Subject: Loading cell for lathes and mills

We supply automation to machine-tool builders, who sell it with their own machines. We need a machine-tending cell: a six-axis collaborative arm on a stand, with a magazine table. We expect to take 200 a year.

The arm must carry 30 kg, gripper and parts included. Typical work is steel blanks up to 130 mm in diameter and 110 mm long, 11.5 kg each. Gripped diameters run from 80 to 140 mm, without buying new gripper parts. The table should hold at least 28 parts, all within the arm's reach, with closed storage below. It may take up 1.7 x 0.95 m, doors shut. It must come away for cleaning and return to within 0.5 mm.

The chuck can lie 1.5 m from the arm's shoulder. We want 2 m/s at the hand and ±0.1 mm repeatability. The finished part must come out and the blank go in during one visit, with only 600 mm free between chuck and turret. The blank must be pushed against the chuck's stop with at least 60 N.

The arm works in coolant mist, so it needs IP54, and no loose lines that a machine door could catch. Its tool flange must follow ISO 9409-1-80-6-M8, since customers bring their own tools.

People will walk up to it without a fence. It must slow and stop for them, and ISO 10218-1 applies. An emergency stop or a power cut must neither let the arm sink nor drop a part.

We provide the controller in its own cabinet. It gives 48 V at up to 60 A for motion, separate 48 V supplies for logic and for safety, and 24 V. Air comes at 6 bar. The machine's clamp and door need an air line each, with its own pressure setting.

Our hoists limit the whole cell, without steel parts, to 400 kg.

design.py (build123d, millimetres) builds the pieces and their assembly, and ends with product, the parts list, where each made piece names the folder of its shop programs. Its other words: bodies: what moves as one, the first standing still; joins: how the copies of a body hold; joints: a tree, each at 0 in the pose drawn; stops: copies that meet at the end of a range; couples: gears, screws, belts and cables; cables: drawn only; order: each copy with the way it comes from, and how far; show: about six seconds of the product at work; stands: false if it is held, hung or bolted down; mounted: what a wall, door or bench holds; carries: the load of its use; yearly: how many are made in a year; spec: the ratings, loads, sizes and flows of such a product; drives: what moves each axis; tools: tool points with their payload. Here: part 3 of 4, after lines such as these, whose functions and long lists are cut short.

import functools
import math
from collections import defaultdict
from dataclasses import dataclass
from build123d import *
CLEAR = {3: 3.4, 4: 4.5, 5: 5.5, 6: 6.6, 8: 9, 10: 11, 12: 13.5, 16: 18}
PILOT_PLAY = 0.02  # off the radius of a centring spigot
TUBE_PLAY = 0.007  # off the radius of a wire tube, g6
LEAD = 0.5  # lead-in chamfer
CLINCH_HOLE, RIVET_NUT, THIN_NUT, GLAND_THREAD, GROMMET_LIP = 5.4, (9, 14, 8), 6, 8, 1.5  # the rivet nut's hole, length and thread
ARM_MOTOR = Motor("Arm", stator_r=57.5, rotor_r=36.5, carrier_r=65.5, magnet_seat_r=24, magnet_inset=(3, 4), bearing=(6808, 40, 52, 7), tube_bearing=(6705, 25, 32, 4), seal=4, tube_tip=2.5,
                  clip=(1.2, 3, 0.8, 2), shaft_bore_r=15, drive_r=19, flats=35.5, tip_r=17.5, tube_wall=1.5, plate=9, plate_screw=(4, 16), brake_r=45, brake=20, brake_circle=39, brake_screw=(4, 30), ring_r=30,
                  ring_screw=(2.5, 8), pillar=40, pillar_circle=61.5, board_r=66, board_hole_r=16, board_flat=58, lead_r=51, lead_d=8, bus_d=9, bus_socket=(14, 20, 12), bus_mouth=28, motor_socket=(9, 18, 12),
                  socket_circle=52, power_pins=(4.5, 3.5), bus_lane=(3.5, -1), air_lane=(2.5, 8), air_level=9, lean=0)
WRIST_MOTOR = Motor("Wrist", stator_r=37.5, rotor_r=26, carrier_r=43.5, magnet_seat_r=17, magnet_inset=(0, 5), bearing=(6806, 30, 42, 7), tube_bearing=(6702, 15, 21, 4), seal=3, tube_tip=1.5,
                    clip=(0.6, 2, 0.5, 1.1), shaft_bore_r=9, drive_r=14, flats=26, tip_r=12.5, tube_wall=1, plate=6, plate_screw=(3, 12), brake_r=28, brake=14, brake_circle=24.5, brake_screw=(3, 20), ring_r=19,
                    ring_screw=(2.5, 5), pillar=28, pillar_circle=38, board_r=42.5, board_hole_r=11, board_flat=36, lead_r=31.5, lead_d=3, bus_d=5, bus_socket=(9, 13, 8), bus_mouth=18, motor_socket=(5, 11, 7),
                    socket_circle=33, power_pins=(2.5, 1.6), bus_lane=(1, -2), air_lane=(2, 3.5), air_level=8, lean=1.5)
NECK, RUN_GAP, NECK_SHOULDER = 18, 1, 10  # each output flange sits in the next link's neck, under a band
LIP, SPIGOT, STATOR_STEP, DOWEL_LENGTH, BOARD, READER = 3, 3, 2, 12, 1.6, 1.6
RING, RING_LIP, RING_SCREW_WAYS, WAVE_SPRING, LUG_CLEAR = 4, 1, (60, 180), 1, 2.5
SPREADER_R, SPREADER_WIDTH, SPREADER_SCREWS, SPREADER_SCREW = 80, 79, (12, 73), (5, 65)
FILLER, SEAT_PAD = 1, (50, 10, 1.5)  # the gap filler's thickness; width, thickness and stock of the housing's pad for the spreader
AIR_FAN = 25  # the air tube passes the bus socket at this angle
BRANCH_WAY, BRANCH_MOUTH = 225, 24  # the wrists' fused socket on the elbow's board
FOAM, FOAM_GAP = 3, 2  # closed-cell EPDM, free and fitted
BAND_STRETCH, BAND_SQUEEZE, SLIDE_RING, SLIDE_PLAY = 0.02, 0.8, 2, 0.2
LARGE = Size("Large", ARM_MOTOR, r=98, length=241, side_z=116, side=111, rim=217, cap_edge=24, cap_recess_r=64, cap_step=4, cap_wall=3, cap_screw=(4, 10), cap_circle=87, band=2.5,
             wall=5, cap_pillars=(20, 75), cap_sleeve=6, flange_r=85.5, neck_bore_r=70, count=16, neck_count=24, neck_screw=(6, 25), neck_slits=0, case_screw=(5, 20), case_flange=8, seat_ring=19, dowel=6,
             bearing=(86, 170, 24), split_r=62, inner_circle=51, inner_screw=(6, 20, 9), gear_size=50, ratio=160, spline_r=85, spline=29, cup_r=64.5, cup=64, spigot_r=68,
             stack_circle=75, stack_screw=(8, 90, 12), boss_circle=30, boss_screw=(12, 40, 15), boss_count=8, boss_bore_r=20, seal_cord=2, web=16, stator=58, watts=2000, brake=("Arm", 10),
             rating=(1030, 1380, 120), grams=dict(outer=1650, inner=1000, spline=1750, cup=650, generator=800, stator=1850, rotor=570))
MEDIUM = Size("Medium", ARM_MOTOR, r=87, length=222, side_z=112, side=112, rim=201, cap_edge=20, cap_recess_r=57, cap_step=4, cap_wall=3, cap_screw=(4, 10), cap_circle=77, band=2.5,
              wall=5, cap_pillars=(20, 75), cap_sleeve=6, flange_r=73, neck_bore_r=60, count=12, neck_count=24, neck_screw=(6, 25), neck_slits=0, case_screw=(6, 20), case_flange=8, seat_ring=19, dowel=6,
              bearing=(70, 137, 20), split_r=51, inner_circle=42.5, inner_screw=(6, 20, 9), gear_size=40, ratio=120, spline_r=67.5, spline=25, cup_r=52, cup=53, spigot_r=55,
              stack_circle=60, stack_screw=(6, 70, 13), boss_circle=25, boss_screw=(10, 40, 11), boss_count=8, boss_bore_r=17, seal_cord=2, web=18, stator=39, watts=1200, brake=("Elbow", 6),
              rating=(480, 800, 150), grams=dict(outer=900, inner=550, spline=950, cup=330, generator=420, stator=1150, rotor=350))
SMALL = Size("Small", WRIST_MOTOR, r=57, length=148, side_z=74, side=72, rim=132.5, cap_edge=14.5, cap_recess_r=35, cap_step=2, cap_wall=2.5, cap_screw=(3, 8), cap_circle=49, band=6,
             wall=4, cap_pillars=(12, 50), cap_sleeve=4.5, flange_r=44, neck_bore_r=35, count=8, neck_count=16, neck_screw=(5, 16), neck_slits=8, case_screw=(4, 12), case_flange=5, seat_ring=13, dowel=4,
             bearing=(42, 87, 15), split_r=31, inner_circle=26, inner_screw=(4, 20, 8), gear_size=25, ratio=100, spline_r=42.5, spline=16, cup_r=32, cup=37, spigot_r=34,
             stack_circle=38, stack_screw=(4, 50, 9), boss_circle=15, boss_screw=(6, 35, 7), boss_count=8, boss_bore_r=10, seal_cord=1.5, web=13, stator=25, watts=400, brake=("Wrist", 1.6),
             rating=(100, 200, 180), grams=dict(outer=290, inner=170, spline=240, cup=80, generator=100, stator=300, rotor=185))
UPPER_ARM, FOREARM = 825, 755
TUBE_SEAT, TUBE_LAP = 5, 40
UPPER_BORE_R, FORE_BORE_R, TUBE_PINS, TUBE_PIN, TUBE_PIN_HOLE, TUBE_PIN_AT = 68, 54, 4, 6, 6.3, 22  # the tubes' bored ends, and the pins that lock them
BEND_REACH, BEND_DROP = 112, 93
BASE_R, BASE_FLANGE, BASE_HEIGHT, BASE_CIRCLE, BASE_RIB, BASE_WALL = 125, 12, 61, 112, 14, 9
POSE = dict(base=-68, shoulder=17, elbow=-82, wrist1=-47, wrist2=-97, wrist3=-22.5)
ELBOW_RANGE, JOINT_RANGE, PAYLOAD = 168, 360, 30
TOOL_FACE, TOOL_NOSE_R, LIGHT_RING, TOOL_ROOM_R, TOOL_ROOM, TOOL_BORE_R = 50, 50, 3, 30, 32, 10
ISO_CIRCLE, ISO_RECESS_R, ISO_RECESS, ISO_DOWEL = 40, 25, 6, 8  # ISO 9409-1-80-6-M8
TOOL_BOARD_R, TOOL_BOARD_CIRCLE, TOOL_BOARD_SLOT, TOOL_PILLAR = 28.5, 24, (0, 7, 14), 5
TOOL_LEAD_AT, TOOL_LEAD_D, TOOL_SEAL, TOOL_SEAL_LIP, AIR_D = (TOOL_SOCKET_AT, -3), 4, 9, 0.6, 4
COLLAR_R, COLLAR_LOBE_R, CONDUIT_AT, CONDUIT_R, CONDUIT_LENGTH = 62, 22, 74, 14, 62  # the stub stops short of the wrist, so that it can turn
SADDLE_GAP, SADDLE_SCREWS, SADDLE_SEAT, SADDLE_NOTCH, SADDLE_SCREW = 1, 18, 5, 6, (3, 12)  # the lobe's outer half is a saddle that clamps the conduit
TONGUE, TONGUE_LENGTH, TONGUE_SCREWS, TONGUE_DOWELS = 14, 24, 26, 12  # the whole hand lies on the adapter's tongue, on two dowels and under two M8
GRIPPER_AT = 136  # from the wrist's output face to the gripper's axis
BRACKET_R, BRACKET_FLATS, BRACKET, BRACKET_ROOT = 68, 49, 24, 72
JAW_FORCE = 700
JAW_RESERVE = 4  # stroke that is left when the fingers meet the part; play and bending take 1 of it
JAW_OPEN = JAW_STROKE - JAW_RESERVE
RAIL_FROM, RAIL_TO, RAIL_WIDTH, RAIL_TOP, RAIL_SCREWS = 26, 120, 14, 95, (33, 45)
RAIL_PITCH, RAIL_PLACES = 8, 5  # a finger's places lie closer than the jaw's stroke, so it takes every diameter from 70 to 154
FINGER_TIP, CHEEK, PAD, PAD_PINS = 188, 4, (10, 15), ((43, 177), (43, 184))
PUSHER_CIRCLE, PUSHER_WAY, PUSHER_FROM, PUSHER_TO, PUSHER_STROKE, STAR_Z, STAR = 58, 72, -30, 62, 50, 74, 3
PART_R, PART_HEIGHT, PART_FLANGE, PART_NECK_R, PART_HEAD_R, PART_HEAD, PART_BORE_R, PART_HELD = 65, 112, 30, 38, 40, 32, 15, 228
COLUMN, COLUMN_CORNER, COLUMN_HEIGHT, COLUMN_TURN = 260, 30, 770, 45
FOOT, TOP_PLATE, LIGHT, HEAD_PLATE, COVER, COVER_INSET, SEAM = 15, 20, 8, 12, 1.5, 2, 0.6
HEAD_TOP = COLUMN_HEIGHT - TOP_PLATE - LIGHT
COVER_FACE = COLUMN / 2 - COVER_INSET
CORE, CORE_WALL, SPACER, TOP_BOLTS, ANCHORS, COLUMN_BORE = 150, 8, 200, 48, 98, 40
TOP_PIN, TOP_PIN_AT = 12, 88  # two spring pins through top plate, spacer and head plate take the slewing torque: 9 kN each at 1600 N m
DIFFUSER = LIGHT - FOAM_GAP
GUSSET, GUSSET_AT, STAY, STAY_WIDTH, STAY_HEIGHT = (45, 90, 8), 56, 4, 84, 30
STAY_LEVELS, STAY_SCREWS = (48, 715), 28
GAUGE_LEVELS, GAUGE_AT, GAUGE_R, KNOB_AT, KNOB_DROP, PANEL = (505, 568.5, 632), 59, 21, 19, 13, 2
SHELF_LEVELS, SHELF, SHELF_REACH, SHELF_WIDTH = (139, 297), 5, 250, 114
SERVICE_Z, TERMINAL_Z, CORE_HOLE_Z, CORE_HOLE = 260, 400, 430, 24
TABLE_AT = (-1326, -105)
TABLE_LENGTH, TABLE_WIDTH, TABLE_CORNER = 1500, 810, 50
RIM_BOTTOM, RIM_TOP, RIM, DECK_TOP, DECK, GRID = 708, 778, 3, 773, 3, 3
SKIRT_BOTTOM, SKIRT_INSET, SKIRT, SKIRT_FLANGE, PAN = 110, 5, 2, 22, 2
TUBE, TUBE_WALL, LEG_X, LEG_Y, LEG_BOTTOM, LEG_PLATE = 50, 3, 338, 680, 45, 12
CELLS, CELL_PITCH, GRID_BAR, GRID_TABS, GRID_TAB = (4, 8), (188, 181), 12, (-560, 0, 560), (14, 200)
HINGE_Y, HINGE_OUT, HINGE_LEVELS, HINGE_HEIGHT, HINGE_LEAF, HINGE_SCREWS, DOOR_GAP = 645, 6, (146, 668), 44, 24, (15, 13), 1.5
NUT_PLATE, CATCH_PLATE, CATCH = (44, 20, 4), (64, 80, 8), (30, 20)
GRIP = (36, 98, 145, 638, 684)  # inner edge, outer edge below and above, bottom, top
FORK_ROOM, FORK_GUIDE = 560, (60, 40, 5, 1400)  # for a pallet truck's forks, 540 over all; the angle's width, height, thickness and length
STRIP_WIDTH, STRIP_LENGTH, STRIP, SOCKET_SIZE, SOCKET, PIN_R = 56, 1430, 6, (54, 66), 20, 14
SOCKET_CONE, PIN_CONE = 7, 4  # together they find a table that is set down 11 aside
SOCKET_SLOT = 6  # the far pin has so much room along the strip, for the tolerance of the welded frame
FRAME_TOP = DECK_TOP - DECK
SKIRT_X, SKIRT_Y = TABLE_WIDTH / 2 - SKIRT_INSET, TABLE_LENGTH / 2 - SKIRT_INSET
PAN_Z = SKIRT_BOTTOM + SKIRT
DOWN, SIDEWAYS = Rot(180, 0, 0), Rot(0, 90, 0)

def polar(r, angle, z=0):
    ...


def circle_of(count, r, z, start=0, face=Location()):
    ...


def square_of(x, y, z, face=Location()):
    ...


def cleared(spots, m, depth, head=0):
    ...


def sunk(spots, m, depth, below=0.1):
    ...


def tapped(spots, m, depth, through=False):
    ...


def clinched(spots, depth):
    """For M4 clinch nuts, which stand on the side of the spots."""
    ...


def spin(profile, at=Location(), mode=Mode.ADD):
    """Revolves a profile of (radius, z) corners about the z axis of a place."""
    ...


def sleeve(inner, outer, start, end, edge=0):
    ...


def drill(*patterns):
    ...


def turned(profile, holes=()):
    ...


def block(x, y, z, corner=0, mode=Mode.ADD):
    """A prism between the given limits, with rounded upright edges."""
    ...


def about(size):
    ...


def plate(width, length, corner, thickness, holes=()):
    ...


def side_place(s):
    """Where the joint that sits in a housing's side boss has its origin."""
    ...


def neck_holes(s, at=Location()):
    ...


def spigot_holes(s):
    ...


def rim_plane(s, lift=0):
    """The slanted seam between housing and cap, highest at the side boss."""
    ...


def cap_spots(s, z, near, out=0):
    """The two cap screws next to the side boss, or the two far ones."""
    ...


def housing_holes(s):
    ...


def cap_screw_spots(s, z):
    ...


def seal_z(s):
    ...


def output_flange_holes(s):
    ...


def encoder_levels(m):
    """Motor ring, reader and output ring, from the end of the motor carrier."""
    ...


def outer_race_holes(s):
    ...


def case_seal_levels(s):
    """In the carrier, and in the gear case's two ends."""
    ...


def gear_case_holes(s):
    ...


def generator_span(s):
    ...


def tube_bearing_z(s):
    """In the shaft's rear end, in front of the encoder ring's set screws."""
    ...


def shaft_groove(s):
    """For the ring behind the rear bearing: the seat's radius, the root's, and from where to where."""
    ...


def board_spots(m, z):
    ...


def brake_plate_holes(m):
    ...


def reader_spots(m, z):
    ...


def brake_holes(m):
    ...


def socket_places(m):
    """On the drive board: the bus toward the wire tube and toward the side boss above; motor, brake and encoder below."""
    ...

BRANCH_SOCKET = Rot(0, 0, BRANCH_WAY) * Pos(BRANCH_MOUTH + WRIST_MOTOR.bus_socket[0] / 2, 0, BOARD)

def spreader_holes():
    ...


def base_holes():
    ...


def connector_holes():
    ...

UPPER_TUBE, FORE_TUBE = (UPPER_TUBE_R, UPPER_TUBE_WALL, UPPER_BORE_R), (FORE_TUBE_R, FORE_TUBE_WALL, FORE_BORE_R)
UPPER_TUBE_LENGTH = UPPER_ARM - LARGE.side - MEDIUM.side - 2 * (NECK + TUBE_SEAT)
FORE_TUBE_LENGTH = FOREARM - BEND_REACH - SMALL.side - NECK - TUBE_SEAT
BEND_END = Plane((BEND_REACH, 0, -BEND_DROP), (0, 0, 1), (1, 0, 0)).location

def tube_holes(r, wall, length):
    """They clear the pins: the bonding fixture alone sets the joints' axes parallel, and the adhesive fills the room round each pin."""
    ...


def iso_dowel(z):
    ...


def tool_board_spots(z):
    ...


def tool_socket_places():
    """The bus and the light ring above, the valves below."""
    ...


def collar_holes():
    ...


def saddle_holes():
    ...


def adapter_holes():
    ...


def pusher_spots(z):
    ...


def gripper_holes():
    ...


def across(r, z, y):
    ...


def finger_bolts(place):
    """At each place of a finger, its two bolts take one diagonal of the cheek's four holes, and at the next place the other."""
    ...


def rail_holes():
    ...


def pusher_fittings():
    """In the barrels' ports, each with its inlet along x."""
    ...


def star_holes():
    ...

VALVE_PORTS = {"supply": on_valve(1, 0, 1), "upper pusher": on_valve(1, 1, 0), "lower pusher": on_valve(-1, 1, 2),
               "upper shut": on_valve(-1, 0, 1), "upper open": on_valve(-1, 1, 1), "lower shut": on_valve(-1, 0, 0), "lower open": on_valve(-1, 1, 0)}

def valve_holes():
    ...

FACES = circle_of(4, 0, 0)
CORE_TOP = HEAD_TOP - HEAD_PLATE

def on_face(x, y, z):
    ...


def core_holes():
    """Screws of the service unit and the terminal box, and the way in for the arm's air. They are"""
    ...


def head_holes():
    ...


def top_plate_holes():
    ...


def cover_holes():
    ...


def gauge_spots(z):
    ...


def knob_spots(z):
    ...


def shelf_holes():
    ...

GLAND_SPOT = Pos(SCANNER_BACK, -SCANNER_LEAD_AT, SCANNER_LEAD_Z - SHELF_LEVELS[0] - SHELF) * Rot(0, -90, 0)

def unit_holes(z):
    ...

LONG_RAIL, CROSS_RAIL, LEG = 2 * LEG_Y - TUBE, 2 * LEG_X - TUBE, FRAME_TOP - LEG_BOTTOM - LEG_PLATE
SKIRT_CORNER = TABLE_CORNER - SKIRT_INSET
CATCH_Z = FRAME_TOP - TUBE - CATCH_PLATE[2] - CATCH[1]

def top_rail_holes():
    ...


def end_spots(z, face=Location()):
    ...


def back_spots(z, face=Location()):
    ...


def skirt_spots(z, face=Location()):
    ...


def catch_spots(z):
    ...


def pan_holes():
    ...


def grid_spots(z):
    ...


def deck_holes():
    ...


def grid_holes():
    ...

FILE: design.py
def make_grid():
    out, long = GRID_TAB
    with BuildPart() as piece:
        with BuildSketch():
            RectangleRounded(TABLE_WIDTH - 2, TABLE_LENGTH - 2, TABLE_CORNER - 1)
            with Locations(*[(TABLE_WIDTH / 2 - 1, y) for y in GRID_TABS]):
                Polygon((0, -long / 2), (out, 25 - long / 2), (out, long / 2 - 25), (0, long / 2), align=None)
            with GridLocations(*CELL_PITCH, *CELLS):
                RectangleRounded(CELL_PITCH[0] - GRID_BAR, CELL_PITCH[1] - GRID_BAR, 3, mode=Mode.SUBTRACT)
        extrude(amount=GRID)
        drill(*grid_holes())
    return piece.part


def make_grid_spacer():
    return turned(sleeve(2.2, 5, 0, RIM_TOP - DECK_TOP))


def channel(plane, face, length):
    """The flat middle of a panel with its two flanges; the sketch plane's x runs outward."""
    middle, high = (SKIRT_BOTTOM + FRAME_TOP) / 2, FRAME_TOP - SKIRT_BOTTOM
    with BuildSketch(plane) as section:
        with Locations((0, middle)):
            RectangleRounded(2 * face, high, 2 * SKIRT)
            RectangleRounded(2 * (face - SKIRT), high - 2 * SKIRT, SKIRT, mode=Mode.SUBTRACT)
        with Locations((face, middle)):
            Rectangle(2 * SKIRT_FLANGE, 2 * high, mode=Mode.INTERSECT)
    extrude(section.sketch, length / 2, both=True)


def flange_holes(spots):
    return [clinched(spots(FRAME_TOP - SKIRT, DOWN), SKIRT), cleared(spots(SKIRT_BOTTOM, DOWN), 4, SKIRT)]


def hinge_spots(x, y):
    return [on_face(x, y, level + way * HINGE_SCREWS[1]) for level in HINGE_LEVELS for way in (1, -1)]


def end_panel_holes(way):
    spots = hinge_spots(SKIRT_X, way * (HINGE_Y + HINGE_SCREWS[0]))
    return [*flange_holes(end_spots), cleared([FACES[1 - way] * spot for spot in spots], 4, SKIRT)]


def make_end_panel(way):
    """Wraps the two corners at +y; the hinges are on its return at x times way."""
    span = (SKIRT_BOTTOM + 2 * SKIRT, FRAME_TOP - 2 * SKIRT)
    with BuildPart() as piece:
        block(about(2 * SKIRT_X), about(2 * SKIRT_Y), span, SKIRT_CORNER)
        block(about(2 * (SKIRT_X - SKIRT)), about(2 * (SKIRT_Y - SKIRT)), span, SKIRT_CORNER - SKIRT, Mode.SUBTRACT)
        split(bisect_by=Plane.XZ.offset(-HINGE_Y - DOOR_GAP), keep=Keep.BOTTOM)
        channel(Plane.YZ, SKIRT_Y, 2 * (SKIRT_X - SKIRT_CORNER - 20))
        drill(*end_panel_holes(way))
    return piece.part


def back_panel_holes():
    return flange_holes(back_spots)


def make_back_panel():
    with BuildPart() as piece:
        channel(Plane((0, 0, 0), (-1, 0, 0), (0, 1, 0)), SKIRT_X, 2 * HINGE_Y)
        drill(*back_panel_holes())
    return piece.part


def door_holes(way):
    return [cleared(hinge_spots(SKIRT_X, way * (HINGE_Y - HINGE_SCREWS[0])), 4, SKIRT)]


def make_door(way):
    """The door at y times way, with a folded edge where it meets the other."""
    inner, low, high, bottom, top = GRIP
    ys = lambda a, b: sorted((way * a, way * b))
    fold = (SKIRT_BOTTOM + 8, CATCH_Z - 2)
    with BuildPart() as piece:
        block((0, SKIRT_X), ys(DOOR_GAP, HINGE_Y), fold, 2 * SKIRT)
        block((0, SKIRT_X - SKIRT), ys(DOOR_GAP + SKIRT, HINGE_Y), fold, SKIRT, Mode.SUBTRACT)
        block((SKIRT_X - 16, SKIRT_X), ys(0, DOOR_GAP + 2 * SKIRT), fold, mode=Mode.INTERSECT)
        block((SKIRT_X - SKIRT, SKIRT_X), ys(DOOR_GAP + 2 * SKIRT, HINGE_Y - DOOR_GAP), (SKIRT_BOTTOM, RIM_BOTTOM - 2))
        with BuildSketch(Plane.YZ.offset(SKIRT_X)) as grip:
            Polygon(*[(way * y, z) for y, z in ((inner, bottom), (low, bottom), (high, top), (inner, top))[::way]], align=None)
            fillet(grip.vertices(), 3)
        extrude(amount=-SKIRT, mode=Mode.SUBTRACT)
        drill(*door_holes(way))
    return piece.part


def nut_plate_holes():
    return [tapped([Pos(way * HINGE_SCREWS[1], 0, NUT_PLATE[2]) for way in (1, -1)], 4, NUT_PLATE[2], True)]


def make_nut_plate():
    """Takes the screws of a hinge leaf behind the sheet"""
    length, width, thickness = NUT_PLATE
    return plate(length, width, 3, thickness, nut_plate_holes())


def leaf_holes(way):
    return [sunk([on_face(0, way * HINGE_SCREWS[0], side * HINGE_SCREWS[1]) for side in (1, -1)], 4, HINGE_OUT)]


def make_hinge_leaf(way):
    """The leaf on the panel (way 1) has the pin and the outer knuckles; the door's leaf turns between them."""
    half, r = HINGE_HEIGHT / 2, HINGE_OUT - 0.5
    with BuildPart() as piece:
        block((-HINGE_OUT, 0), sorted((way * HINGE_OUT, way * HINGE_LEAF)), about(HINGE_HEIGHT), 0.5)
        for span in ((-half, -half / 2), (half / 2, half)) if way > 0 else (about(half - 0.2),):
            spin(sleeve(0, r, *span))
            block((-r + 1, 0), sorted((0, way * (HINGE_OUT + 1))), span)
        spin(sleeve(0, 2.5 if way > 0 else 2.55, -half, half), mode=Mode.ADD if way > 0 else Mode.SUBTRACT)
        drill(*leaf_holes(way))
    return piece.part


def catch_plate_holes():
    return [tapped(catch_spots(0), 4, CATCH_PLATE[2], True)]


def make_catch_plate():
    """Hangs under the top rail"""
    length, width, thickness = CATCH_PLATE
    with BuildPart() as piece:
        block((SKIRT_X - 3 * SKIRT - length, SKIRT_X - 3 * SKIRT), about(width), (0, thickness), 4)
        drill(*catch_plate_holes())
    return piece.part


def catch_holes():
    return [cleared(catch_spots(0), 4, CATCH[1], CATCH[1] / 2)]


def make_door_catch():
    """Holds both doors just above their grips"""
    with BuildPart() as piece:
        block((SKIRT_X - SKIRT - CATCH[0], SKIRT_X - SKIRT), about(CATCH_PLATE[1]), (0, CATCH[1]), 1)
        drill(*catch_holes())
    return piece.part


def make_levelling_foot():
    with BuildPart() as piece:
        spin([(0, 0), (23, 0), (23, 5, 1), (10, 12), (0, 12)])
        spin([(0, 12), (5, 12), (5, 17), (6, 17), (6, LEG_BOTTOM + 30), (0, LEG_BOTTOM + 30)])
        with BuildSketch(Plane.XY.offset(17)):
            RegularPolygon(7, 6, major_radius=False)
        extrude(amount=9)
    return piece.part


def socket_spots(z):
    return [Pos(way * 19, way * 22, z) for way in (1, -1)]


def strip_holes():
    return [tapped([Pos(0, way * LEG_Y) * spot for way in (1, -1) for spot in socket_spots(STRIP)], 5, STRIP, True), cleared([Pos(0, y, STRIP) for y in (-300, 300)], 12, STRIP)]


def make_floor_strip():
    return plate(STRIP_WIDTH, STRIP_LENGTH, 6, STRIP, strip_holes())


def pin_socket_holes():
    return [cleared(socket_spots(SOCKET), 5, SOCKET, 5.5)]


def make_pin_socket():
    with BuildPart() as piece:
        block(*map(about, SOCKET_SIZE), (0, SOCKET), 5)
        spin([(0, 0), (PIN_R + 0.1, 0), (PIN_R + 0.1, SOCKET - SOCKET_CONE), (PIN_R + 0.1 + SOCKET_CONE, SOCKET), (0, SOCKET)], mode=Mode.SUBTRACT)
        drill(*pin_socket_holes())
    return piece.part


def make_slotted_socket():
    """The round socket places the table."""
    with BuildPart() as piece:
        block(*map(about, SOCKET_SIZE), (0, SOCKET), 5)
        with BuildSketch():
            SlotCenterToCenter(SOCKET_SLOT, 2 * (PIN_R + 0.1), rotation=90)
        extrude(amount=SOCKET, mode=Mode.SUBTRACT)
        chamfer(piece.faces().sort_by(Axis.Z)[-1].inner_wires().edges(), SOCKET_CONE)
        drill(*pin_socket_holes())
    return piece.part


PIN_TIP, PIN_SEAT = STRIP + 1, STRIP + 16


def locating_pin_profile():
    """Its collar rests on the socket."""
    rest, collar = STRIP + SOCKET, PIN_R + SOCKET_CONE + 3
    return [(9.5, PIN_TIP), (PIN_R - PIN_CONE, PIN_TIP), (PIN_R, PIN_TIP + 1.5 * PIN_CONE), (PIN_R, rest), (collar, rest, 0.3), (collar, rest + 3, LEAD), (19, rest + 3), (19, LEG_BOTTOM, LEAD),
            (CLEAR[12] / 2, LEG_BOTTOM), (CLEAR[12] / 2, PIN_SEAT), (9.5, PIN_SEAT)]


def make_locating_pin():
    return turned(locating_pin_profile())


# ================================================================ where each copy stands, and the order of assembly
PLACES, BODIES = defaultdict(list), defaultdict(list, frame=[])
JOINS, JOINTS, COUPLES, DRIVES, STOPS, CABLES, ORDER = [], [], [], [], [], [], []
UP, X_WAY, Y_WAY = Vector(0, 0, 1), Vector(1, 0, 0), Vector(0, 1, 0)


def at(place, *point):
    return [round(v, 3) for v in (place * Pos(*point)).position]


def along(place, way=UP):
    return [round(v, 6) for v in (place * Pos(way)).position - place.position]


def copy(piece, place, body="frame"):
    PLACES[piece].append(place)
    BODIES[body].append(f"{piece}-{len(PLACES[piece])}")
    return BODIES[body][-1]


def copies(piece, shape):
    return [place * shape for place in PLACES[piece]]


def put(names, place=Location(), way=UP, travel=60):
    return {"put": [names] if isinstance(names, str) else list(names), "from": along(place, way), "travel": travel}


def group(name, steps, place=Location(), way=UP, travel=60):
    return [{"group": name, "steps": steps}, put("@" + name, place, way, travel)]


def join(how, first, *others):
    JOINS.extend([first, other, how] for other in others)


def screws(kind, size, place, seats, body="frame", past=2):
    """Screws in their seats: one step for each direction that they come from."""
    ways = defaultdict(list)
    for seat in seats:
        ways[tuple(round(v, 4) for v in along(place * seat))].append((copy(f"{kind} M{size[0]}x{size[1]}", place * seat, body), seat))
    return [put([name for name, _ in alike], place * alike[0][1], travel=size[1] + past) for alike in ways.values()]


def pillars(m, length, place, spots, body):
    names = [copy(f"Pillar M{m}x{length:g}", place * spot, body) for spot in spots]
    return put(names, place, travel=2 * m + 2)


def dowel(d, place, spot, host, body):
    """A dowel pressed half its length into the hole at the spot."""
    name = copy(f"Dowel {d}x{DOWEL_LENGTH}", place * spot * Pos(0, 0, -DOWEL_LENGTH / 2), body)
    join("press", name, host)
    return put(name, place * spot, travel=10)


def grommet(piece, spot, host, body="frame"):
    name = copy(piece, spot, body)
    join("press", name, host)
    return put(name, spot, travel=15)


def neck_steps(s, place, neck, body, band="seam band"):
    """Radial screws through a neck into the flange inside it, and the band that is stretched over them."""
    steps = screws("Sunk screw", s.neck_screw, place, neck_holes(s)[0].seats, body)
    name = copy(f"{s.name} {band}", place, body)
    join("press", name, neck)  # held by its own stretch, between two shoulders
    return [*steps, {"put": [name], "in_place": "opened"}]


def tube_pins(tube, place, sizes, length, ends, body):
    """Pins through both ends of a tube, driven flush into the spigots while the wet bond lies in its fixture, and painted over."""
    r, wall, _ = sizes
    steps = []
    for holes, end in zip(tube_holes(r, wall, length), ends):
        for spot in holes.spots:
            pin = copy(f"Tube pin {TUBE_PIN}x{2 * wall}", place * spot * Pos(0, 0, -2 * wall - 0.1), body)
            join("press", pin, end)
            join("glue", pin, tube)
            steps.append(put(pin, place * spot, travel=12))
    return steps

def joint_module(name, s, place, out, link, driven):
    """One joint, complete: its housing at place on the body link, its output at out on the body driven. Gives the housing and the steps."""
    m, rotor, back = s.motor, f"{name} rotor", place * Pos(0, 0, s.carrier_end)
    own = lambda piece, where=place, body=link: copy(f"{s.name} {piece}", where, body)
    shared = lambda piece, where, body=link: copy(f"{m.name} {piece}", where, body)
    front, rear = (lambda names, travel=60: put(names, place, -UP, travel)), (lambda names, travel=60: put(names, place, UP, travel))
    bearing = lambda where, kind=m.bearing, outer=link, inner=rotor: [copy(f"Bearing {kind[0]} outer ring", where, outer), copy(f"Bearing {kind[0]} inner ring", where, inner)]
    ring_screws = lambda where, r, body: screws("Set screw", m.ring_screw, where, [Rot(0, 0, way) * Pos(r + m.ring_screw[1], 0, RING / 2) * SIDEWAYS for way in RING_SCREW_WAYS], body, m.ring_r - r)
    ring_z, reader_z, output_z = encoder_levels(m)

    carrier, stator, shaft, magnets = own("motor carrier"), own("stator"), own("motor shaft", body=rotor), own("rotor", body=rotor)
    first, second, end_plate = bearing(place * Pos(0, 0, s.web_end - m.bearing[3])), bearing(back * Pos(0, 0, -SPIGOT)), shared("brake plate", back)
    spring = shared("wave spring", place * Pos(0, 0, s.web_end - m.bearing[3] - WAVE_SPRING))  # the rear bearing locates the shaft; the front one floats on this
    lip, steady = shared("lip seal", place * Pos(0, 0, generator_span(s)[0]), rotor), bearing(place * Pos(0, 0, tube_bearing_z(s)), m.tube_bearing, rotor, driven)
    brake_at, motor_ring_at, output_ring_at = back * Pos(0, 0, m.plate), back * Pos(0, 0, ring_z), back * Pos(0, 0, output_z) * Rot(0, 0, 60)
    brake, disc, motor_ring = copy(f"{s.brake[0]} brake", brake_at, link), copy(f"{s.brake[0]} brake disc", brake_at, rotor), shared("motor encoder ring", motor_ring_at, rotor)
    clips = [shared("shaft ring", place * Pos(0, 0, shaft_groove(s)[2]), rotor), *[shared("bore ring", back * Pos(0, 0, -SPIGOT - m.clip[0])) for _ in range(m is ARM_MOTOR)]]
    wound_in = lambda names: [{"put": [clip], "in_place": "wound"} for clip in names]
    case_seals = [own("case seal", place * Pos(0, 0, z)) for z in case_seal_levels(s)]
    spline, cup, generator, case = own("circular spline"), own("flexspline", out, driven), own("wave generator", body=rotor), own("gear case")
    races = [own("bearing outer race"), own("bearing inner race", out, driven)]
    flange, tube, seal = own("output flange", out, driven), own("wire tube", out, driven), own("hub seal", out * Pos(0, 0, seal_z(s)), driven)
    reader_at, board_at = back * Pos(0, 0, reader_z), place * Pos(0, 0, s.board_z)
    reader, output_ring = shared("encoder reader", reader_at), shared("output encoder ring", output_ring_at, driven)
    board = shared("drive board", board_at)
    sockets = [copy(kind, board_at * spot, link) for kind, spot in zip([f"{m.name} bus socket"] * 2 + [f"{m.name} motor socket"] + ["Signal socket"] * 2, socket_places(m))]
    branch = [copy("Wrist bus socket", board_at * BRANCH_SOCKET, link) for _ in range(s is MEDIUM)]
    housing, gasket, cap = own("housing"), own("cap gasket", place * rim_plane(s, FOAM_GAP - FOAM).location), own("cap")
    sleeves, slide_ring = [shared("cap sleeve", place * spot) for spot in cap_screw_spots(s, s.cap_floor)], own("slide ring", out * Pos(0, 0, -SLIDE_RING), driven)

    join("glue", carrier, stator)
    join("glue", end_plate, second[0])
    join("press", shaft, first[1], second[1], lip, steady[0])
    join("glue", shaft, magnets, generator)  # the brake disc floats on its flats
    join("glue", tube, flange)  # cured in a centring fixture
    join("solder", board, *sockets, *branch)
    join("glue", cap, gasket)
    join("press", cap, *sleeves)

    cooling = []
    if m is ARM_MOTOR:
        shelf = board_at * Pos(0, 0, -FILLER)
        spreader, filler = copy("Heat spreader", shelf, link), copy("Gap filler", shelf, link)
        join("glue", spreader, filler)
        cooling = [rear(spreader), *screws("Cap screw", SPREADER_SCREW, shelf, spreader_holes()[0].seats, link), rear(filler, 10)]  # the foot stands in heat paste

    drive = [rear(carrier), rear(spring, s.stator + 20), rear(first, s.stator + 20), rear(stator, s.stator + 10),
             *group(f"{name} shaft", [rear(shaft), rear(magnets, 80), front(lip, 8), rear(steady, 12)], place, UP, 120),
             *group(f"{name} brake plate", [rear(end_plate), front(second, 12), *wound_in(clips[1:]), grommet(f"{m.name} lead grommet", back * brake_plate_holes(m)[-1].spots[0], end_plate, link)], place, UP, 50),
             *screws("Cap screw", m.plate_screw, back, brake_plate_holes(m)[0].seats, link), *wound_in(clips[:1]),
             rear([brake, disc], 40), *screws("Cap screw", m.brake_screw, brake_at, brake_holes(m)[0].seats, link),
             rear(motor_ring, 10), *ring_screws(motor_ring_at, m.tip_r - PILOT_PLAY, rotor),
             front(case_seals[0], 45), front([spline, cup, generator], 45), front(case_seals[1], 45), front(case, 45), front(case_seals[2], 10), front(races, 15),
             *screws("Cap screw", s.stack_screw[:2], place, outer_race_holes(s)[0].seats, link),
             *group(f"{name} output", [rear(flange), rear(tube, 40), {"put": [seal], "in_place": "opened"}, dowel(s.dowel, out, spigot_holes(s)[1].spots[0], flange, driven)], place, -UP, s.length),
             *screws("Cap screw", s.inner_screw[:2], out, output_flange_holes(s)[0].seats, driven),
             *screws("Cap screw", s.boss_screw[:2], out, output_flange_holes(s)[1].seats, driven),
             pillars(3, RING + 2, brake_at, reader_spots(m, m.brake), link), rear(reader, 20), *screws("Cap screw", (3, 5), reader_at, reader_spots(m, READER), link),
             rear(output_ring, 10), *ring_screws(output_ring_at, m.tube_r - TUBE_PLAY, driven),
             pillars(3, m.pillar, back, board_spots(m, m.plate), link)]
    steps = [rear(housing), dowel(s.dowel, place, housing_holes(s)[1].spots[0], housing, link), *group(f"{name} drive", drive, place, -UP, s.length),
             *screws("Cap screw", s.case_screw, place, gear_case_holes(s)[0].seats, link), *cooling,
             *group(f"{name} board", [rear(board), rear(sockets[:2] + branch, 10), front(sockets[2:], 10)], place, UP, 40),
             *screws("Cap screw", (3, 6), board_at, board_spots(m, BOARD), link),
             *[pillars(s.cap_screw[0], length, place, cap_spots(s, s.cap_floor - length, near), link) for length, near in zip(s.cap_pillars, (True, False))],
             *group(f"{name} cap", [rear(cap), front(gasket, 20), front(sleeves, 8)], place, UP, 110),
             *screws("Cap screw", s.cap_screw, place, cap_screw_spots(s, s.cap_floor + s.cap_wall), link), front(slide_ring, 25)]

    rated, peak, speed = s.rating
    JOINTS.append({"name": rotor, "type": "hinge", "on": link, "moves": rotor, "at": at(place, 0, 0, s.web_end), "axis": along(place)})
    COUPLES.append({"follows": rotor, "drive": name, "ratio": s.ratio * (1 if LINKS.index(link) > LINKS.index(driven) else -1), "between": [generator, cup], "unit": True})
    DRIVES.append({"joint": name, "by": [stator, magnets], "rated": rated, "peak": peak, "speed": speed, "brake": True})
    return housing, steps


LINKS = ["frame", "shoulder link", "upper arm", "forearm", "first wrist link", "second wrist link", "hand"]
SEAT = Pos(0, 0, COLUMN_HEIGHT)
OUT_1 = SEAT * Pos(0, 0, BASE_HEIGHT)
AXIS_1 = OUT_1 * Rot(0, 0, POSE["base"])
OUT_2 = AXIS_1 * side_place(LARGE)
AXIS_2 = OUT_2 * Rot(0, 0, POSE["shoulder"])
AXIS_3 = AXIS_2 * Pos(UPPER_ARM, 0, LARGE.side_z - MEDIUM.side_z) * Rot(0, 0, 180)
OUT_3 = AXIS_3 * Rot(0, 0, POSE["elbow"])
AXIS_4 = OUT_3 * Pos(FOREARM, 0, SMALL.side_z - BEND_DROP) * Rot(0, 180, 0)
OUT_4 = AXIS_4 * Rot(0, 0, POSE["wrist1"])
AXIS_5 = OUT_4 * side_place(SMALL).inverse()
OUT_5 = AXIS_5 * Rot(0, 0, POSE["wrist2"])
AXIS_6 = OUT_5 * side_place(SMALL).inverse()
OUT_6 = AXIS_6 * Rot(0, 0, POSE["wrist3"])
HAND = OUT_6 * Plane((0, 0, -GRIPPER_AT), (0, 0, 1), (1, 0, 0)).location  # x toward the wrist, z along the upper gripper
AXES = [("base", LARGE, AXIS_1, OUT_1, LINKS[1], LINKS[0]), ("shoulder", LARGE, AXIS_2, OUT_2, LINKS[2], LINKS[1]), ("elbow", MEDIUM, AXIS_3, OUT_3, LINKS[2], LINKS[3]),
        ("wrist 1", SMALL, AXIS_4, OUT_4, LINKS[3], LINKS[4]), ("wrist 2", SMALL, AXIS_5, OUT_5, LINKS[4], LINKS[5]), ("wrist 3", SMALL, AXIS_6, OUT_6, LINKS[5], LINKS[6])]
UPRIGHT = Rot(0, 0, COLUMN_TURN)
GAUGE_CORNER = UPRIGHT * FACES[1]
GAUGE_FACE = GAUGE_CORNER * Plane((0, COVER_FACE - COVER, 0), (-1, 0, 0), (0, 1, 0)).location
TABLE = Pos(*TABLE_AT)


def scanner_steps(cover, way):
    """A scanner at a cover's corner: the steps that weld its shelf and roof on, and those that mount it."""
    shelf, roof = [copy(piece, way * Pos(0, 0, z)) for piece, z in zip(("Scanner shelf", "Scanner roof"), SHELF_LEVELS)]
    join("weld", cover, shelf, roof)
    scanner_at = way * Pos(0, 0, SHELF_LEVELS[0] + SHELF)
    scanner = [copy(f"Scanner {part}", scanner_at) for part in ("base", "housing", "hood")]
    mounted = [put(scanner, way, X_WAY, 120), put(copy("Scanner gland", scanner_at * GLAND_SPOT), scanner_at * GLAND_SPOT, travel=10),
               *screws("Cap screw", (5, 12), way * Pos(0, 0, SHELF_LEVELS[0]), shelf_holes()[0].seats)]
    return [put([shelf, roof], way, X_WAY)], mounted


def build_column():
    foot, core, head = copy("Foot plate", UPRIGHT), copy("Column core", UPRIGHT), copy("Head plate", UPRIGHT * Pos(0, 0, CORE_TOP))
    join("weld", core, foot, head)  # MIG fillets, as all welds of column and table
    weldment = [put(foot), put(core), put(head)]
    for face in FACES:
        for end, z, turn in ((foot, FOOT, 90), (head, CORE_TOP, -90)):
            gusset = copy("Gusset", UPRIGHT * face * Pos(CORE / 2, GUSSET_AT + math.copysign(GUSSET[2] / 2, turn) - 1, z) * Rot(turn, 0, 0))
            join("weld", gusset, core, end)
            weldment.append(put(gusset, UPRIGHT * face, X_WAY))
    for face in FACES:
        stays = [copy("Cover stay", UPRIGHT * face * Pos(0, 0, z)) for z in STAY_LEVELS]
        join("weld", core, *stays)
        weldment.append(put(stays, UPRIGHT * face, X_WAY))
    steps = [*weldment, grommet("Core grommet", UPRIGHT * core_holes()[1].spots[0], core), grommet("Head grommet", UPRIGHT * Pos(0, 0, CORE_TOP) * head_holes()[2].spots[0], head)]
    for unit, z in (("Service unit", SERVICE_Z), ("Terminal box", TERMINAL_Z)):
        steps += [put(copy(unit, UPRIGHT), UPRIGHT, X_WAY), *screws("Cap screw", (5, 20), UPRIGHT, unit_holes(z)[0].seats)]

    gauge_cover, panel = copy("Gauge cover", GAUGE_CORNER), copy("Gauge panel", GAUGE_FACE * Pos(0, 0, -PANEL))
    join("weld", gauge_cover, panel)
    welded, mounted = scanner_steps(gauge_cover, Rot(0, 0, 180))
    gauges = [copy("Pressure gauge", GAUGE_FACE * spot) for spot in gauge_spots(0)]
    join("clamp", panel, *gauges)
    regulator = [[copy(piece, GAUGE_FACE * spot) for spot in knob_spots(0)] for piece in ("Regulator", "Regulator nut", "Regulator knob")]
    fitted = [put(gauge_cover), put(panel, GAUGE_FACE, -UP), *welded, put(gauges, GAUGE_FACE), put(regulator[0], GAUGE_FACE, -UP),
              put(regulator[1], GAUGE_FACE), put(regulator[2], GAUGE_FACE), *mounted]
    for stem, knob in zip(regulator[0], regulator[2]):
        join("press", stem, knob)  # the knob is the regulator's own and sits on a spline
    for piece, face, level in (("Outlet fitting", 3, 1), ("Inlet fitting", 0, 0)):
        spot = UPRIGHT * FACES[face] * on_face(COVER_FACE - COVER, 0, STAY_LEVELS[level])
        steps.append(put(copy(piece, spot), spot, travel=12))
    corner = Vector(1, 1, 0).normalized()
    steps += group("gauge cover", fitted, GAUGE_CORNER, corner, 120)
    steps += [put(copy(piece, UPRIGHT * FACES[k]), UPRIGHT * FACES[k], corner, 120) for k, piece in ((0, "Rear cover"), (2, "Front cover"))]
    side_cover = copy("Side cover", UPRIGHT * FACES[3])
    welded, mounted = scanner_steps(side_cover, Rot(0, 0, 0))
    steps += group("side cover", [put(side_cover), *welded, *mounted], UPRIGHT * FACES[3], corner, 120)
    *painted, last = cover_holes()[0].seats
    for k, face in enumerate(FACES):
        steps += screws("Cover screw", (4, 6), UPRIGHT * face, painted) + screws("Button screw" if k == 2 else "Cover screw", (4, 6), UPRIGHT * face, [last])

    light_at, top_at = UPRIGHT * Pos(0, 0, HEAD_TOP), UPRIGHT * Pos(0, 0, HEAD_TOP + LIGHT)
    spacer, strip, diffuser, top = copy("Spacer plate", light_at), copy("Light strip", light_at), copy("Diffuser", light_at), copy("Top plate", top_at)
    foam, pins = copy("Diffuser gasket", light_at * Pos(0, 0, DIFFUSER)), [copy("Spring pin", UPRIGHT * spot) for spot in circle_of(2, TOP_PIN_AT, CORE_TOP)]
    join("glue", spacer, strip)
    join("glue", diffuser, head, foam)
    for pin in pins:
        join("press", pin, head, spacer, top)
    return [*steps, put(spacer), put(strip), put(diffuser), put(foam), put(top), put(pins), *screws("Sunk screw", (12, 40), top_at, top_plate_holes()[0].seats),
            dowel(8, top_at, top_plate_holes()[3].spots[0], top, "frame")]


def build_arm():
    base = copy("Base", SEAT)
    steps = [put(base), grommet("Base grommet", SEAT * base_holes()[2].spots[0], base), *screws("Cap screw", (10, 30), SEAT, base_holes()[0].seats),
             put(copy("Connector block", SEAT)), *screws("Cap screw", (5, 30), SEAT, connector_holes()[0].seats)]
    housings, modules = zip(*[joint_module(*axis) for axis in AXES])
    for (name, s, place, *_), first, second in zip(AXES, LINKS, LINKS[1:]):
        straight = -180 - POSE["elbow"]
        # Each range is that of one joint alone; the controller also stops the arm before its links meet
        limits = [-ELBOW_RANGE + straight, ELBOW_RANGE + straight] if name == "elbow" else [-JOINT_RANGE, JOINT_RANGE]
        JOINTS.insert(LINKS.index(first), {"name": name, "type": "hinge", "on": first, "moves": second, "at": at(place, 0, 0, seal_z(s)), "axis": along(place), "range": limits})
    module = lambda k, place, way: group(AXES[k][0] + " joint", modules[k], place, way, 40)

    steps += [*module(0, OUT_1, UP), *neck_steps(LARGE, OUT_1, base, LINKS[0])]
    steps += [*module(1, OUT_2, UP), *neck_steps(LARGE, OUT_2, housings[0], LINKS[1])]

    low, high = AXIS_2 * side_place(LARGE), AXIS_3 * side_place(MEDIUM)
    ends, tube = [copy("Large tube flange", low, LINKS[2]), copy("Medium tube flange", high, LINKS[2])], copy("Upper arm tube", low * Pos(0, 0, TUBE_SEAT), LINKS[2])
    join("glue", tube, *ends)
    bonded = [put(tube, low), put(ends[0], low, -UP), put(ends[1], high, -UP),
              *[dowel(s.dowel, place, spigot_holes(s)[1].spots[0], end, LINKS[2]) for s, place, end in zip((LARGE, MEDIUM), (low, high), ends)],
              *tube_pins(tube, low * Pos(0, 0, TUBE_SEAT), UPPER_TUBE, UPPER_TUBE_LENGTH, ends, LINKS[2])]
    steps += [*group("upper tube", bonded, low, UP, 40), *neck_steps(LARGE, low, housings[1], LINKS[2], "collar band")]
    steps += [*module(2, high, -UP), *neck_steps(MEDIUM, high, housings[2], LINKS[2], "collar band")]

    far = AXIS_4 * side_place(SMALL)
    bend, tube, end = copy("Elbow bend", OUT_3, LINKS[3]), copy("Forearm tube", OUT_3 * BEND_END, LINKS[3]), copy("Small tube flange", far, LINKS[3])
    join("glue", tube, bend, end)
    bonded = [put(bend, OUT_3), put(tube, OUT_3 * BEND_END), put(end, far, -UP), dowel(SMALL.dowel, far, spigot_holes(SMALL)[1].spots[0], end, LINKS[3]),
              *tube_pins(tube, OUT_3 * BEND_END, FORE_TUBE, FORE_TUBE_LENGTH, (bend, end), LINKS[3])]
    steps += [*group("forearm tube", bonded, OUT_3, -UP, 40), *neck_steps(MEDIUM, OUT_3, bend, LINKS[3])]
    steps += [*module(3, far, -UP), *neck_steps(SMALL, far, housings[3], LINKS[3], "collar band")]
    steps += [*module(4, OUT_4, -UP), *neck_steps(SMALL, OUT_4, housings[4], LINKS[4])]
    return [*steps, *module(5, OUT_5, -UP), *neck_steps(SMALL, OUT_5, housings[5], LINKS[5])]


TOOL_BOARD_AT = OUT_6 * Pos(0, 0, TOOL_PILLAR - TOOL_ROOM)
GRIPPERS = [("upper", HAND, 120, JAW_OPEN, 3), ("lower", HAND * DOWN, 0, 0, 0)]  # name, place, turn of its body, jaws open by, the fingers' place on their rails


def build_finger(name, place, jaw, setting):
    """Rail on a jaw, and the finger that is bolted to it."""
    rail, finger = copy("Jaw rail", place, jaw), place * Pos(setting * RAIL_PITCH, 0, 0)
    side = lambda y: finger * Pos(0, y, 0) * Rot(90, 0, 0)
    cheeks, pad = [copy("Finger cheek", side(y), jaw) for y in (RAIL_WIDTH / 2 + CHEEK, -RAIL_WIDTH / 2)], copy("Finger pad", side(RAIL_WIDTH / 2), jaw)
    pins = [copy("Pad spring pin", side(RAIL_WIDTH / 2 + CHEEK) * Pos(r, z, 0), jaw) for r, z in PAD_PINS]
    for pin in pins:
        join("press", pin, pad, *cheeks)
    nuts = [copy("Lock nut", side(-RAIL_WIDTH / 2 - CHEEK) * Pos(r, z, 0), jaw) for r, z in finger_bolts(setting)]
    bolts = [copy("Fitted bolt", finger * across(r, z, RAIL_WIDTH / 2 + CHEEK), jaw) for r, z in finger_bolts(setting)]
    return [put(rail, place, travel=10), *screws("Sunk screw", (5, 35), place, rail_holes()[0].seats, jaw),
            *group(name, [put(pad, place), put(pins, place, Y_WAY, 25), put(cheeks[0], place, Y_WAY, 10), put(cheeks[1], place, -Y_WAY, 10)], place, UP, 30),
            put(bolts, place, Y_WAY, 32), put(nuts, place, -Y_WAY, 10)]


def build_hand():
    hand = LINKS[6]
    flange, board, ring = copy("Tool flange", OUT_6, hand), copy("Tool board", TOOL_BOARD_AT, hand), copy("Light ring", OUT_6 * Pos(0, 0, -NECK - 1 - LIGHT_RING), hand)
    sockets = [copy(kind, TOOL_BOARD_AT * spot, hand) for kind, spot in zip(("Tool socket", "Signal socket", "Signal socket"), tool_socket_places())]
    seal = copy("Tool seal", OUT_6 * Pos(0, 0, ISO_RECESS - TOOL_FACE - TOOL_SEAL_LIP), hand)
    join("press", seal, flange)
    join("glue", flange, ring)  # the glue also seals its lead's hole
    join("solder", board, *sockets)
    fitted = [put(flange, OUT_6), pillars(3, TOOL_PILLAR, OUT_6, tool_board_spots(-TOOL_ROOM), hand),
              *group("tool board", [put(board, OUT_6), put(sockets[:2], OUT_6, UP, 10), put(sockets[2], OUT_6, -UP, 10)], OUT_6, UP, 40), *screws("Cap screw", (3, 5), TOOL_BOARD_AT, tool_board_spots(BOARD), hand),
              put(ring, OUT_6, -UP), put(seal, OUT_6, -UP, 15), dowel(ISO_DOWEL, OUT_6, iso_dowel(-TOOL_FACE)[0], flange, hand)]
    steps = [*group("tool flange", fitted, OUT_6, -UP, 30), *neck_steps(SMALL, OUT_6, flange, hand)]
    collar_at, adapter_at = OUT_6 * Pos(0, 0, 0.5 - TOOL_FACE), OUT_6 * Pos(0, 0, -TOOL_FACE)
    saddle_at, (_, lock) = collar_at * Pos(0, CONDUIT_AT, 0), collar_holes()
    collar, conduit, saddle = copy("Hose collar", collar_at, hand), copy("Conduit stub", saddle_at, hand), copy("Conduit saddle", saddle_at, hand)
    join("clamp", conduit, collar, saddle)
    steps += [put(collar, OUT_6, -UP, 35), put(conduit, OUT_6, Y_WAY, 20), put(saddle, OUT_6, Y_WAY, 20), *screws("Cap screw", SADDLE_SCREW, saddle_at, saddle_holes()[0].seats, hand),
              *screws("Set screw", (6, 10), collar_at, [spot * Pos(0, 0, 10 - COLLAR_R + TOOL_NOSE_R - PILOT_PLAY) for spot in lock.spots], hand)]
    adapter, (flange_screws, _, hand_screws, hand_dowels) = copy("Adapter", adapter_at, hand), adapter_holes()
    pinned = [put(adapter, OUT_6), *[dowel(6, adapter_at, spot * Pos(0, 0, -TONGUE) * DOWN, adapter, hand) for spot in hand_dowels.spots]]
    steps += [*group("adapter", pinned, OUT_6, -UP, 20), *screws("Cap screw", (8, 16), adapter_at, flange_screws.seats, hand)]

    cylinders, grippers, later = [put(copy("Gripper bracket", HAND, hand), HAND)], [], []
    for name, place, turn, opened, setting in GRIPPERS:
        pusher, body_at = f"{name} pusher", place * Rot(0, 0, turn)
        barrels, rods = [[copy(piece, place * spot, body) for spot in pusher_spots(0)] for piece, body in (("Pusher barrel", hand), ("Pusher rod", pusher))]
        nuts = [copy("Pusher nut", place * spot * Rot(0, 0, 30) * DOWN, hand) for spot in pusher_spots(-BRACKET / 2)]
        tees = [copy(piece, place * spot, hand) for piece, spot in zip(("Air tee", "Air tee", "Air elbow"), pusher_fittings())]
        cylinders += [*[put(pair, place, travel=50) for pair in zip(barrels, rods)], put(nuts, place, -UP, 22)]
        JOINTS.append({"name": pusher, "type": "slide", "on": hand, "moves": pusher, "at": at(place * pusher_spots(0)[0], 0, 0, 45), "axis": along(place), "range": [0, PUSHER_STROKE]})
        DRIVES.append({"joint": pusher, "by": [barrels[0], rods[0]], "rated": 75, "peak": 75, "speed": 200})  # three pistons of 8 mm at 6 bar, less their springs; one is named
        body, jaws, fingers = copy("Gripper body", body_at, hand), [], []
        for k, way in enumerate(circle_of(3, 0, 0), 1):
            jaw, jaw_at = f"{name} jaw {k}", place * way * Pos(opened, 0, 0)
            jaws.append(copy("Gripper jaw", jaw_at, jaw))
            JOINTS.append({"name": jaw, "type": "slide", "on": hand, "moves": jaw, "at": at(jaw_at, 45, 0, 62), "axis": along(jaw_at, X_WAY), "range": [-JAW_RESERVE - opened, JAW_OPEN - opened]})
            DRIVES.append({"joint": jaw, "by": [body, jaws[-1]], "rated": JAW_FORCE, "peak": JAW_FORCE, "speed": 60})  # one piston and wedge move all three jaws together
            fingers += build_finger(f"{name} finger {k}", jaw_at, jaw, setting)
        ports = [(copy(piece, body_at * spot, hand), body_at * spot) for piece, spot in zip(("Air fitting", "Air fitting", "Jaw sensor"), gripper_holes()[1].spots)]
        star_at = place * Pos(0, 0, STAR_Z)
        grippers += [put(tees, place, -UP, 8), *group(f"{name} gripper", [put([body, *jaws], place), *[put(port, spot, travel=8) for port, spot in ports]], place, UP, 80),
                     *screws("Cap screw", (5, 50), body_at, gripper_holes()[0].seats, hand, past=40)]
        later += [put(copy("Pusher star", star_at, pusher), place), *screws("Sunk screw", (3, 10), star_at, star_holes()[0].seats, pusher), *fingers]
    piped = [put(copy("Valve terminal", HAND, hand), HAND), *[put(copy("Air fitting", HAND * spot, hand), HAND * spot, travel=8) for spot in VALVE_PORTS.values()]]
    valves = [*group("valves", piped, HAND), *screws("Cap screw", (3, 30), HAND, valve_holes()[0].seats, hand)]
    lift = [[round(length * v, 3) for v in along(HAND, way)] for length, way in ((DOWEL_LENGTH / 2 + 0.5, UP), (100, -X_WAY))]
    steps += [{"group": "hand", "steps": [*cylinders, *valves, *grippers, *later]}, {"put": ["@hand"], "path": lift},  # built, piped and tried on the bench
              *screws("Cap screw", (8, 30), adapter_at, hand_screws.seats, hand, past=FINGER_TIP)]
    held_at = GRIPPERS[1][1] * Pos(0, 0, PART_HELD) * DOWN
    held = copy("Workpiece", held_at, "held part")
    JOINTS.append({"name": "held part", "type": "slide", "on": hand, "moves": "held part", "at": at(held_at, 0, 0, 0), "axis": along(held_at, -UP), "range": [0, 120], "loose": True,
                   "after": {f"lower jaw {k}": JAW_OPEN for k in (1, 2, 3)}})  # the fingers clamp it, and it is loose only once they have opened
    opened = {name: [round(JAW_OPEN * v, 3) for v in along(GRIPPERS[1][1] * way, X_WAY)] for k, way in enumerate(circle_of(3, 0, 0), 1) for name in BODIES[f"lower jaw {k}"]}
    return [*steps, put(held, held_at, -UP, 120) | {"aside": opened}]


def nut_plates(sheet, y, body="frame"):
    plates = [copy("Nut plate", TABLE * on_face(SKIRT_X - SKIRT - NUT_PLATE[2], y, level), body) for level in HINGE_LEVELS]
    join("weld", sheet, *plates)
    return put(plates, way=-X_WAY, travel=10)


def set_nuts(piece, how, host, place, holes):
    nuts = [copy(piece, place * spot) for spot in holes.spots]
    join(how, host, *nuts)
    return put(nuts, place * holes.spots[0], travel=20)

def build_table():
    lying = lambda x, y, z, turn: TABLE * Pos(x, y, z) * Rot(0, 0, turn) * Rot(0, -90, 0)  # along x before the turn, its own x up
    top_z, low_z, corners = FRAME_TOP - TUBE / 2, PAN_Z + PAN + TUBE / 2, square_of(LEG_X, LEG_Y, 0)
    legs = [copy("Leg", TABLE * spot * Pos(0, 0, FRAME_TOP - LEG / 2)) for spot in corners]
    plates = [copy("Leg plate", TABLE * spot * Pos(0, 0, LEG_BOTTOM)) for spot in corners]
    steps, rails = [put(legs)], {}
    for piece, z, way, bearers in (("Top rail", top_z, UP, (-LEG_Y / 2, 0, LEG_Y / 2)), ("Bottom rail", low_z, -UP, (0,))):
        long = rails[piece] = [copy(piece, lying(x, 0, z, 90)) for x in (LEG_X, -LEG_X)]
        cross = [copy("Cross rail", lying(0, y, z, 0)) for y in (LEG_Y, -LEG_Y, *bearers)]
        for rail, ends in zip(long + cross, ([legs[0], legs[3]], legs[1:3], legs[:2], legs[2:], *[long] * len(bearers))):
            join("weld", rail, *ends)
        steps += [put(long, way=way, travel=120), put(cross[:2], way=way, travel=120), put(cross[2:], way=way, travel=120)]
    pan_at, catch_at = TABLE * Pos(0, 0, PAN_Z), TABLE * Pos(0, 0, CATCH_Z)
    pan, catch_plate = copy("Floor pan", pan_at), copy("Catch plate", catch_at * Pos(0, 0, CATCH[1]))
    join("weld", pan, *long, *cross)
    guides = [copy("Fork guide", TABLE * FACES[k] * Pos(FORK_ROOM / 2 + FORK_GUIDE[2], 0, PAN_Z)) for k in (0, 2)]
    join("weld", pan, *guides)
    join("weld", catch_plate, rails["Top rail"][0])
    for leg, foot in zip(legs, plates):
        join("weld", leg, foot)
    steps += [put(catch_plate, way=-UP), *group("floor pan", [put(pan), set_nuts("Clinch nut", "press", pan, pan_at, pan_holes()[0]), put(guides, way=-UP)], way=-UP, travel=80), put(plates, way=-UP)]
    steps += [set_nuts("Rivet nut", "crimp", rail, place, top_rail_holes()[0]) for rail, place in zip(rails["Top rail"], PLACES["Top rail"])]

    for name, y in (("far foot", LEG_Y), ("near foot", -LEG_Y)):
        locked = [put(copy("Levelling foot", TABLE * Pos(LEG_X, y))), put(copy("Thin nut", TABLE * Pos(LEG_X, y, LEG_BOTTOM - THIN_NUT)))]
        steps += group(name, locked, way=-UP, travel=35)
    pins = [copy("Locating pin", TABLE * Pos(-LEG_X, y)) for y in (LEG_Y, -LEG_Y)]
    steps += [put(pins, way=-UP), *screws("Cap screw", (12, 35), TABLE, [Pos(-LEG_X, y, PIN_SEAT) * DOWN for y in (LEG_Y, -LEG_Y)])]
    catch = copy("Door catch", catch_at)
    (catch_screws,) = screws("Cap screw", (4, 16), catch_at, catch_holes()[0].seats)
    steps += [put(catch, way=X_WAY), {"put": catch_screws["put"], "path": [[0, 0, -CATCH[1] - 10], [60, 0, 0]]}]
    for name, way in (("far panel", 1), ("near panel", -1)):
        place = TABLE * FACES[1 - way]
        panel = copy(name.capitalize(), place)
        fitted = [put(panel), set_nuts("Clinch nut", "press", panel, place, end_panel_holes(way)[0]), nut_plates(panel, way * (HINGE_Y + HINGE_SCREWS[0]))]
        steps += group(name, fitted, way=Y_WAY * way, travel=120)
    panel = copy("Back panel", TABLE)
    steps += [*group("back panel", [put(panel), set_nuts("Clinch nut", "press", panel, TABLE, back_panel_holes()[0])], way=-X_WAY),
              *screws("Button screw", (4, 8), TABLE, skirt_spots(SKIRT_BOTTOM, DOWN))]
    deck_at, grid_at = TABLE * Pos(0, 0, FRAME_TOP), TABLE * Pos(0, 0, RIM_TOP)
    deck, rims = copy("Deck", deck_at), [copy("Rim half", TABLE * FACES[k]) for k in (0, 2)]
    join("weld", deck, *rims)
    steps += [*group("table top", [put(deck), set_nuts("Clinch nut", "press", deck, deck_at, deck_holes()[2]), put(rims[0], way=Y_WAY), put(rims[1], way=-Y_WAY)], travel=80),
              *screws("Button screw", (6, 16), deck_at, deck_holes()[0].seats), *screws("Button screw", (4, 8), deck_at, deck_holes()[1].seats),
              put([copy("Grid spacer", deck_at * spot) for spot in grid_spots(DECK)]), put(copy("Grid", grid_at)), *screws("Sunk screw", (4, 14), grid_at, grid_holes()[0].seats)]

    for name, way in (("far door", 1), ("near door", -1)):
        door, hinges = copy(name.capitalize(), TABLE, name), [TABLE * Pos(SKIRT_X + HINGE_OUT, way * HINGE_Y, z) * Rot(90 - 90 * way, 0, 0) for z in HINGE_LEVELS]
        leaves = [[copy("Hinge panel leaf", place), copy("Hinge door leaf", place, name)] for place in hinges]
        hung = [put(door), nut_plates(door, way * (HINGE_Y - HINGE_SCREWS[0]), name), *[put(pair, way=X_WAY) for pair in leaves],
                *[step for place in hinges for step in screws("Sunk screw", (4, 12), place, leaf_holes(-1)[0].seats, name)]]
        steps += [*group(name, hung, way=X_WAY), *[step for place in hinges for step in screws("Sunk screw", (4, 12), place, leaf_holes(1)[0].seats)]]
        JOINTS.append({"name": name, "type": "hinge", "on": "frame", "moves": name, "at": at(hinges[0], 0, 0, 0), "axis": [0, 0, way], "range": [0, 180], "holds_by": "hand"})  # shut, the catch's magnet holds it
        STOPS.extend([{"joint": name, "at": 0, "between": [door, catch]}, {"joint": name, "at": 180, "between": leaves[0]}])

    strip_at = TABLE * Pos(-LEG_X, 0)
    floor = [put(copy("Floor strip", strip_at))]
    for pin, piece, y in zip(pins, ("Slotted socket", "Pin socket"), (LEG_Y, -LEG_Y)):
        socket = copy(piece, strip_at * Pos(0, y, STRIP))
        join("rests", pin, socket)
        floor += [put(socket), *screws("Cap screw", (5, 20), strip_at * Pos(0, y, STRIP), pin_socket_holes()[0].seats)]

    parts = []
    for row, filled in enumerate(["WWWW"] * 4 + ["B--W"] + ["BBBB"] * 3):  # turned workpieces, blanks and empty cells
        for column, kind in enumerate(filled):
            x, y = (column + 1 - CELLS[0] / 2) * CELL_PITCH[0] - GRID_BAR / 2 - PART_R - 0.5, (row - CELLS[1] / 2) * CELL_PITCH[1] + GRID_BAR / 2 + PART_R + 0.5
            if kind != "-":
                parts.append(copy("Workpiece" if kind == "W" else "Blank", TABLE * Pos(x, y, DECK_TOP)))
                join("rests", parts[-1], deck)
    return [*floor, *group("table", steps, travel=30), put(parts, travel=20)]


ORDER += [*build_column(), *build_table(), *build_arm(), *build_hand()]


# ================================================================ cables and air tubes
BEND, SUPPLY_D, LEAD_D = 3.2, 6, 3  # bends in diameters
SHEATH, HOSE, PILOT_HOSE = "black rubber", "#1c1c20 plastic", "#1830c8 plastic"


def on(body, place, *points):
    return [(body, (place * Pos(*point)).position) for point in points]


def cable(d, finish, corners):
    """A cable from corner to corner, with round bends."""
    points, through = [point for _, point in corners], []
    ways = [(b - a).normalized() for a, b in zip(points, points[1:])]
    for (body, point), before, after in zip(corners, ways[:1] + ways, ways + ways[-1:]):
        half, mean = math.radians(before.get_angle(after)) / 2, (before + after).normalized()
        stations = [(point, mean)]
        if half > 0.05:
            reach, rise = BEND * d * math.tan(half), BEND * d * (1 / math.cos(half) - 1)
            stations = [(point - before * reach, before), (point + (after - before).normalized() * rise, mean), (point + after * reach, after)]
        through += [[body, [round(v, 3) for v in spot], [round(v, 5) for v in way]] for spot, way in stations]
    CABLES.append({"d": d, "finish": finish, "through": through})


def up_the_tube(axis, lane, turn=0):
    """From a joint's output flange, where the lane lies turned by so much, to the end of its motor. Cable and air tube wind round each other on the way."""
    _, s, place, out, link, driven = axis
    start, end = out * Rot(0, 0, turn), along(place.inverse() * out * Rot(0, 0, turn), X_WAY)
    twist = math.degrees(math.atan2(end[1], end[0]))
    wound = [corner for k in (1, 2, 3, 4) for corner in on(link, place * Rot(0, 0, twist * (1 - k / 4)), (*lane, k * s.carrier_end / 4))]
    return on(driven, start, (*lane, 0)) + wound


def wall_way(s, d):
    return s.r - s.wall - d / 2 - 1


def bus_inward(axis, turn=0):
    m, (_, s, place, _, link, _) = axis[1].motor, axis
    level = s.board_z + BOARD + 0.6 * m.bus_socket[2]
    return up_the_tube(axis, m.bus_lane, turn) + on(link, place, (m.bus_lane[0] + m.lean, m.bus_lane[1], level), (-m.bus_mouth, m.bus_lane[1], level))


def bus_branch(axis):
    """The wrists' cable, from the elbow's output flange to its fused socket."""
    m, (_, s, place, _, link, _) = axis[1].motor, axis
    level, socket = s.board_z + BOARD + 0.6 * WRIST_MOTOR.bus_socket[2], polar(BRANCH_MOUTH, BRANCH_WAY)
    return up_the_tube(axis, m.bus_lane) + on(link, place, (*m.bus_lane, level), (socket.X, socket.Y, level))


def bus_outward(axis):
    """From the board down the wall to the side boss, where it meets the next joint's lane, turned half round."""
    m, (_, s, place, _, link, _) = axis[1].motor, axis
    level, down, (x, y) = s.board_z + BOARD + 0.6 * m.bus_socket[2], wall_way(s, m.bus_d), m.bus_lane
    return on(link, place, (m.bus_mouth + m.bus_socket[0], y, level), (down, y, level), (down, y, s.side_z - x))


def air_through(axis, turn=0, rise=0):
    """Up the wire tube, in a bow across the board, and down the wall to the side boss."""
    m, (_, s, place, _, link, _) = axis[1].motor, axis
    (x, y), bow = m.air_lane, place * Pos(*m.air_lane, s.board_z + BOARD + m.air_level) * Rot(0, 0, AIR_FAN)
    across = on(link, bow, (-m.lean, 0, 0), (wall_way(s, AIR_D) - math.hypot(x, y), 0, 0))
    return up_the_tube(axis, m.air_lane, turn) + across + on(link, place, (wall_way(s, m.bus_d) + 3, y, s.side_z - x + rise))


def out_of(spot, *distances):
    """Points in line with a port on the hand."""
    return on(LINKS[6], HAND * spot, *[(0, 0, distance) for distance in distances])
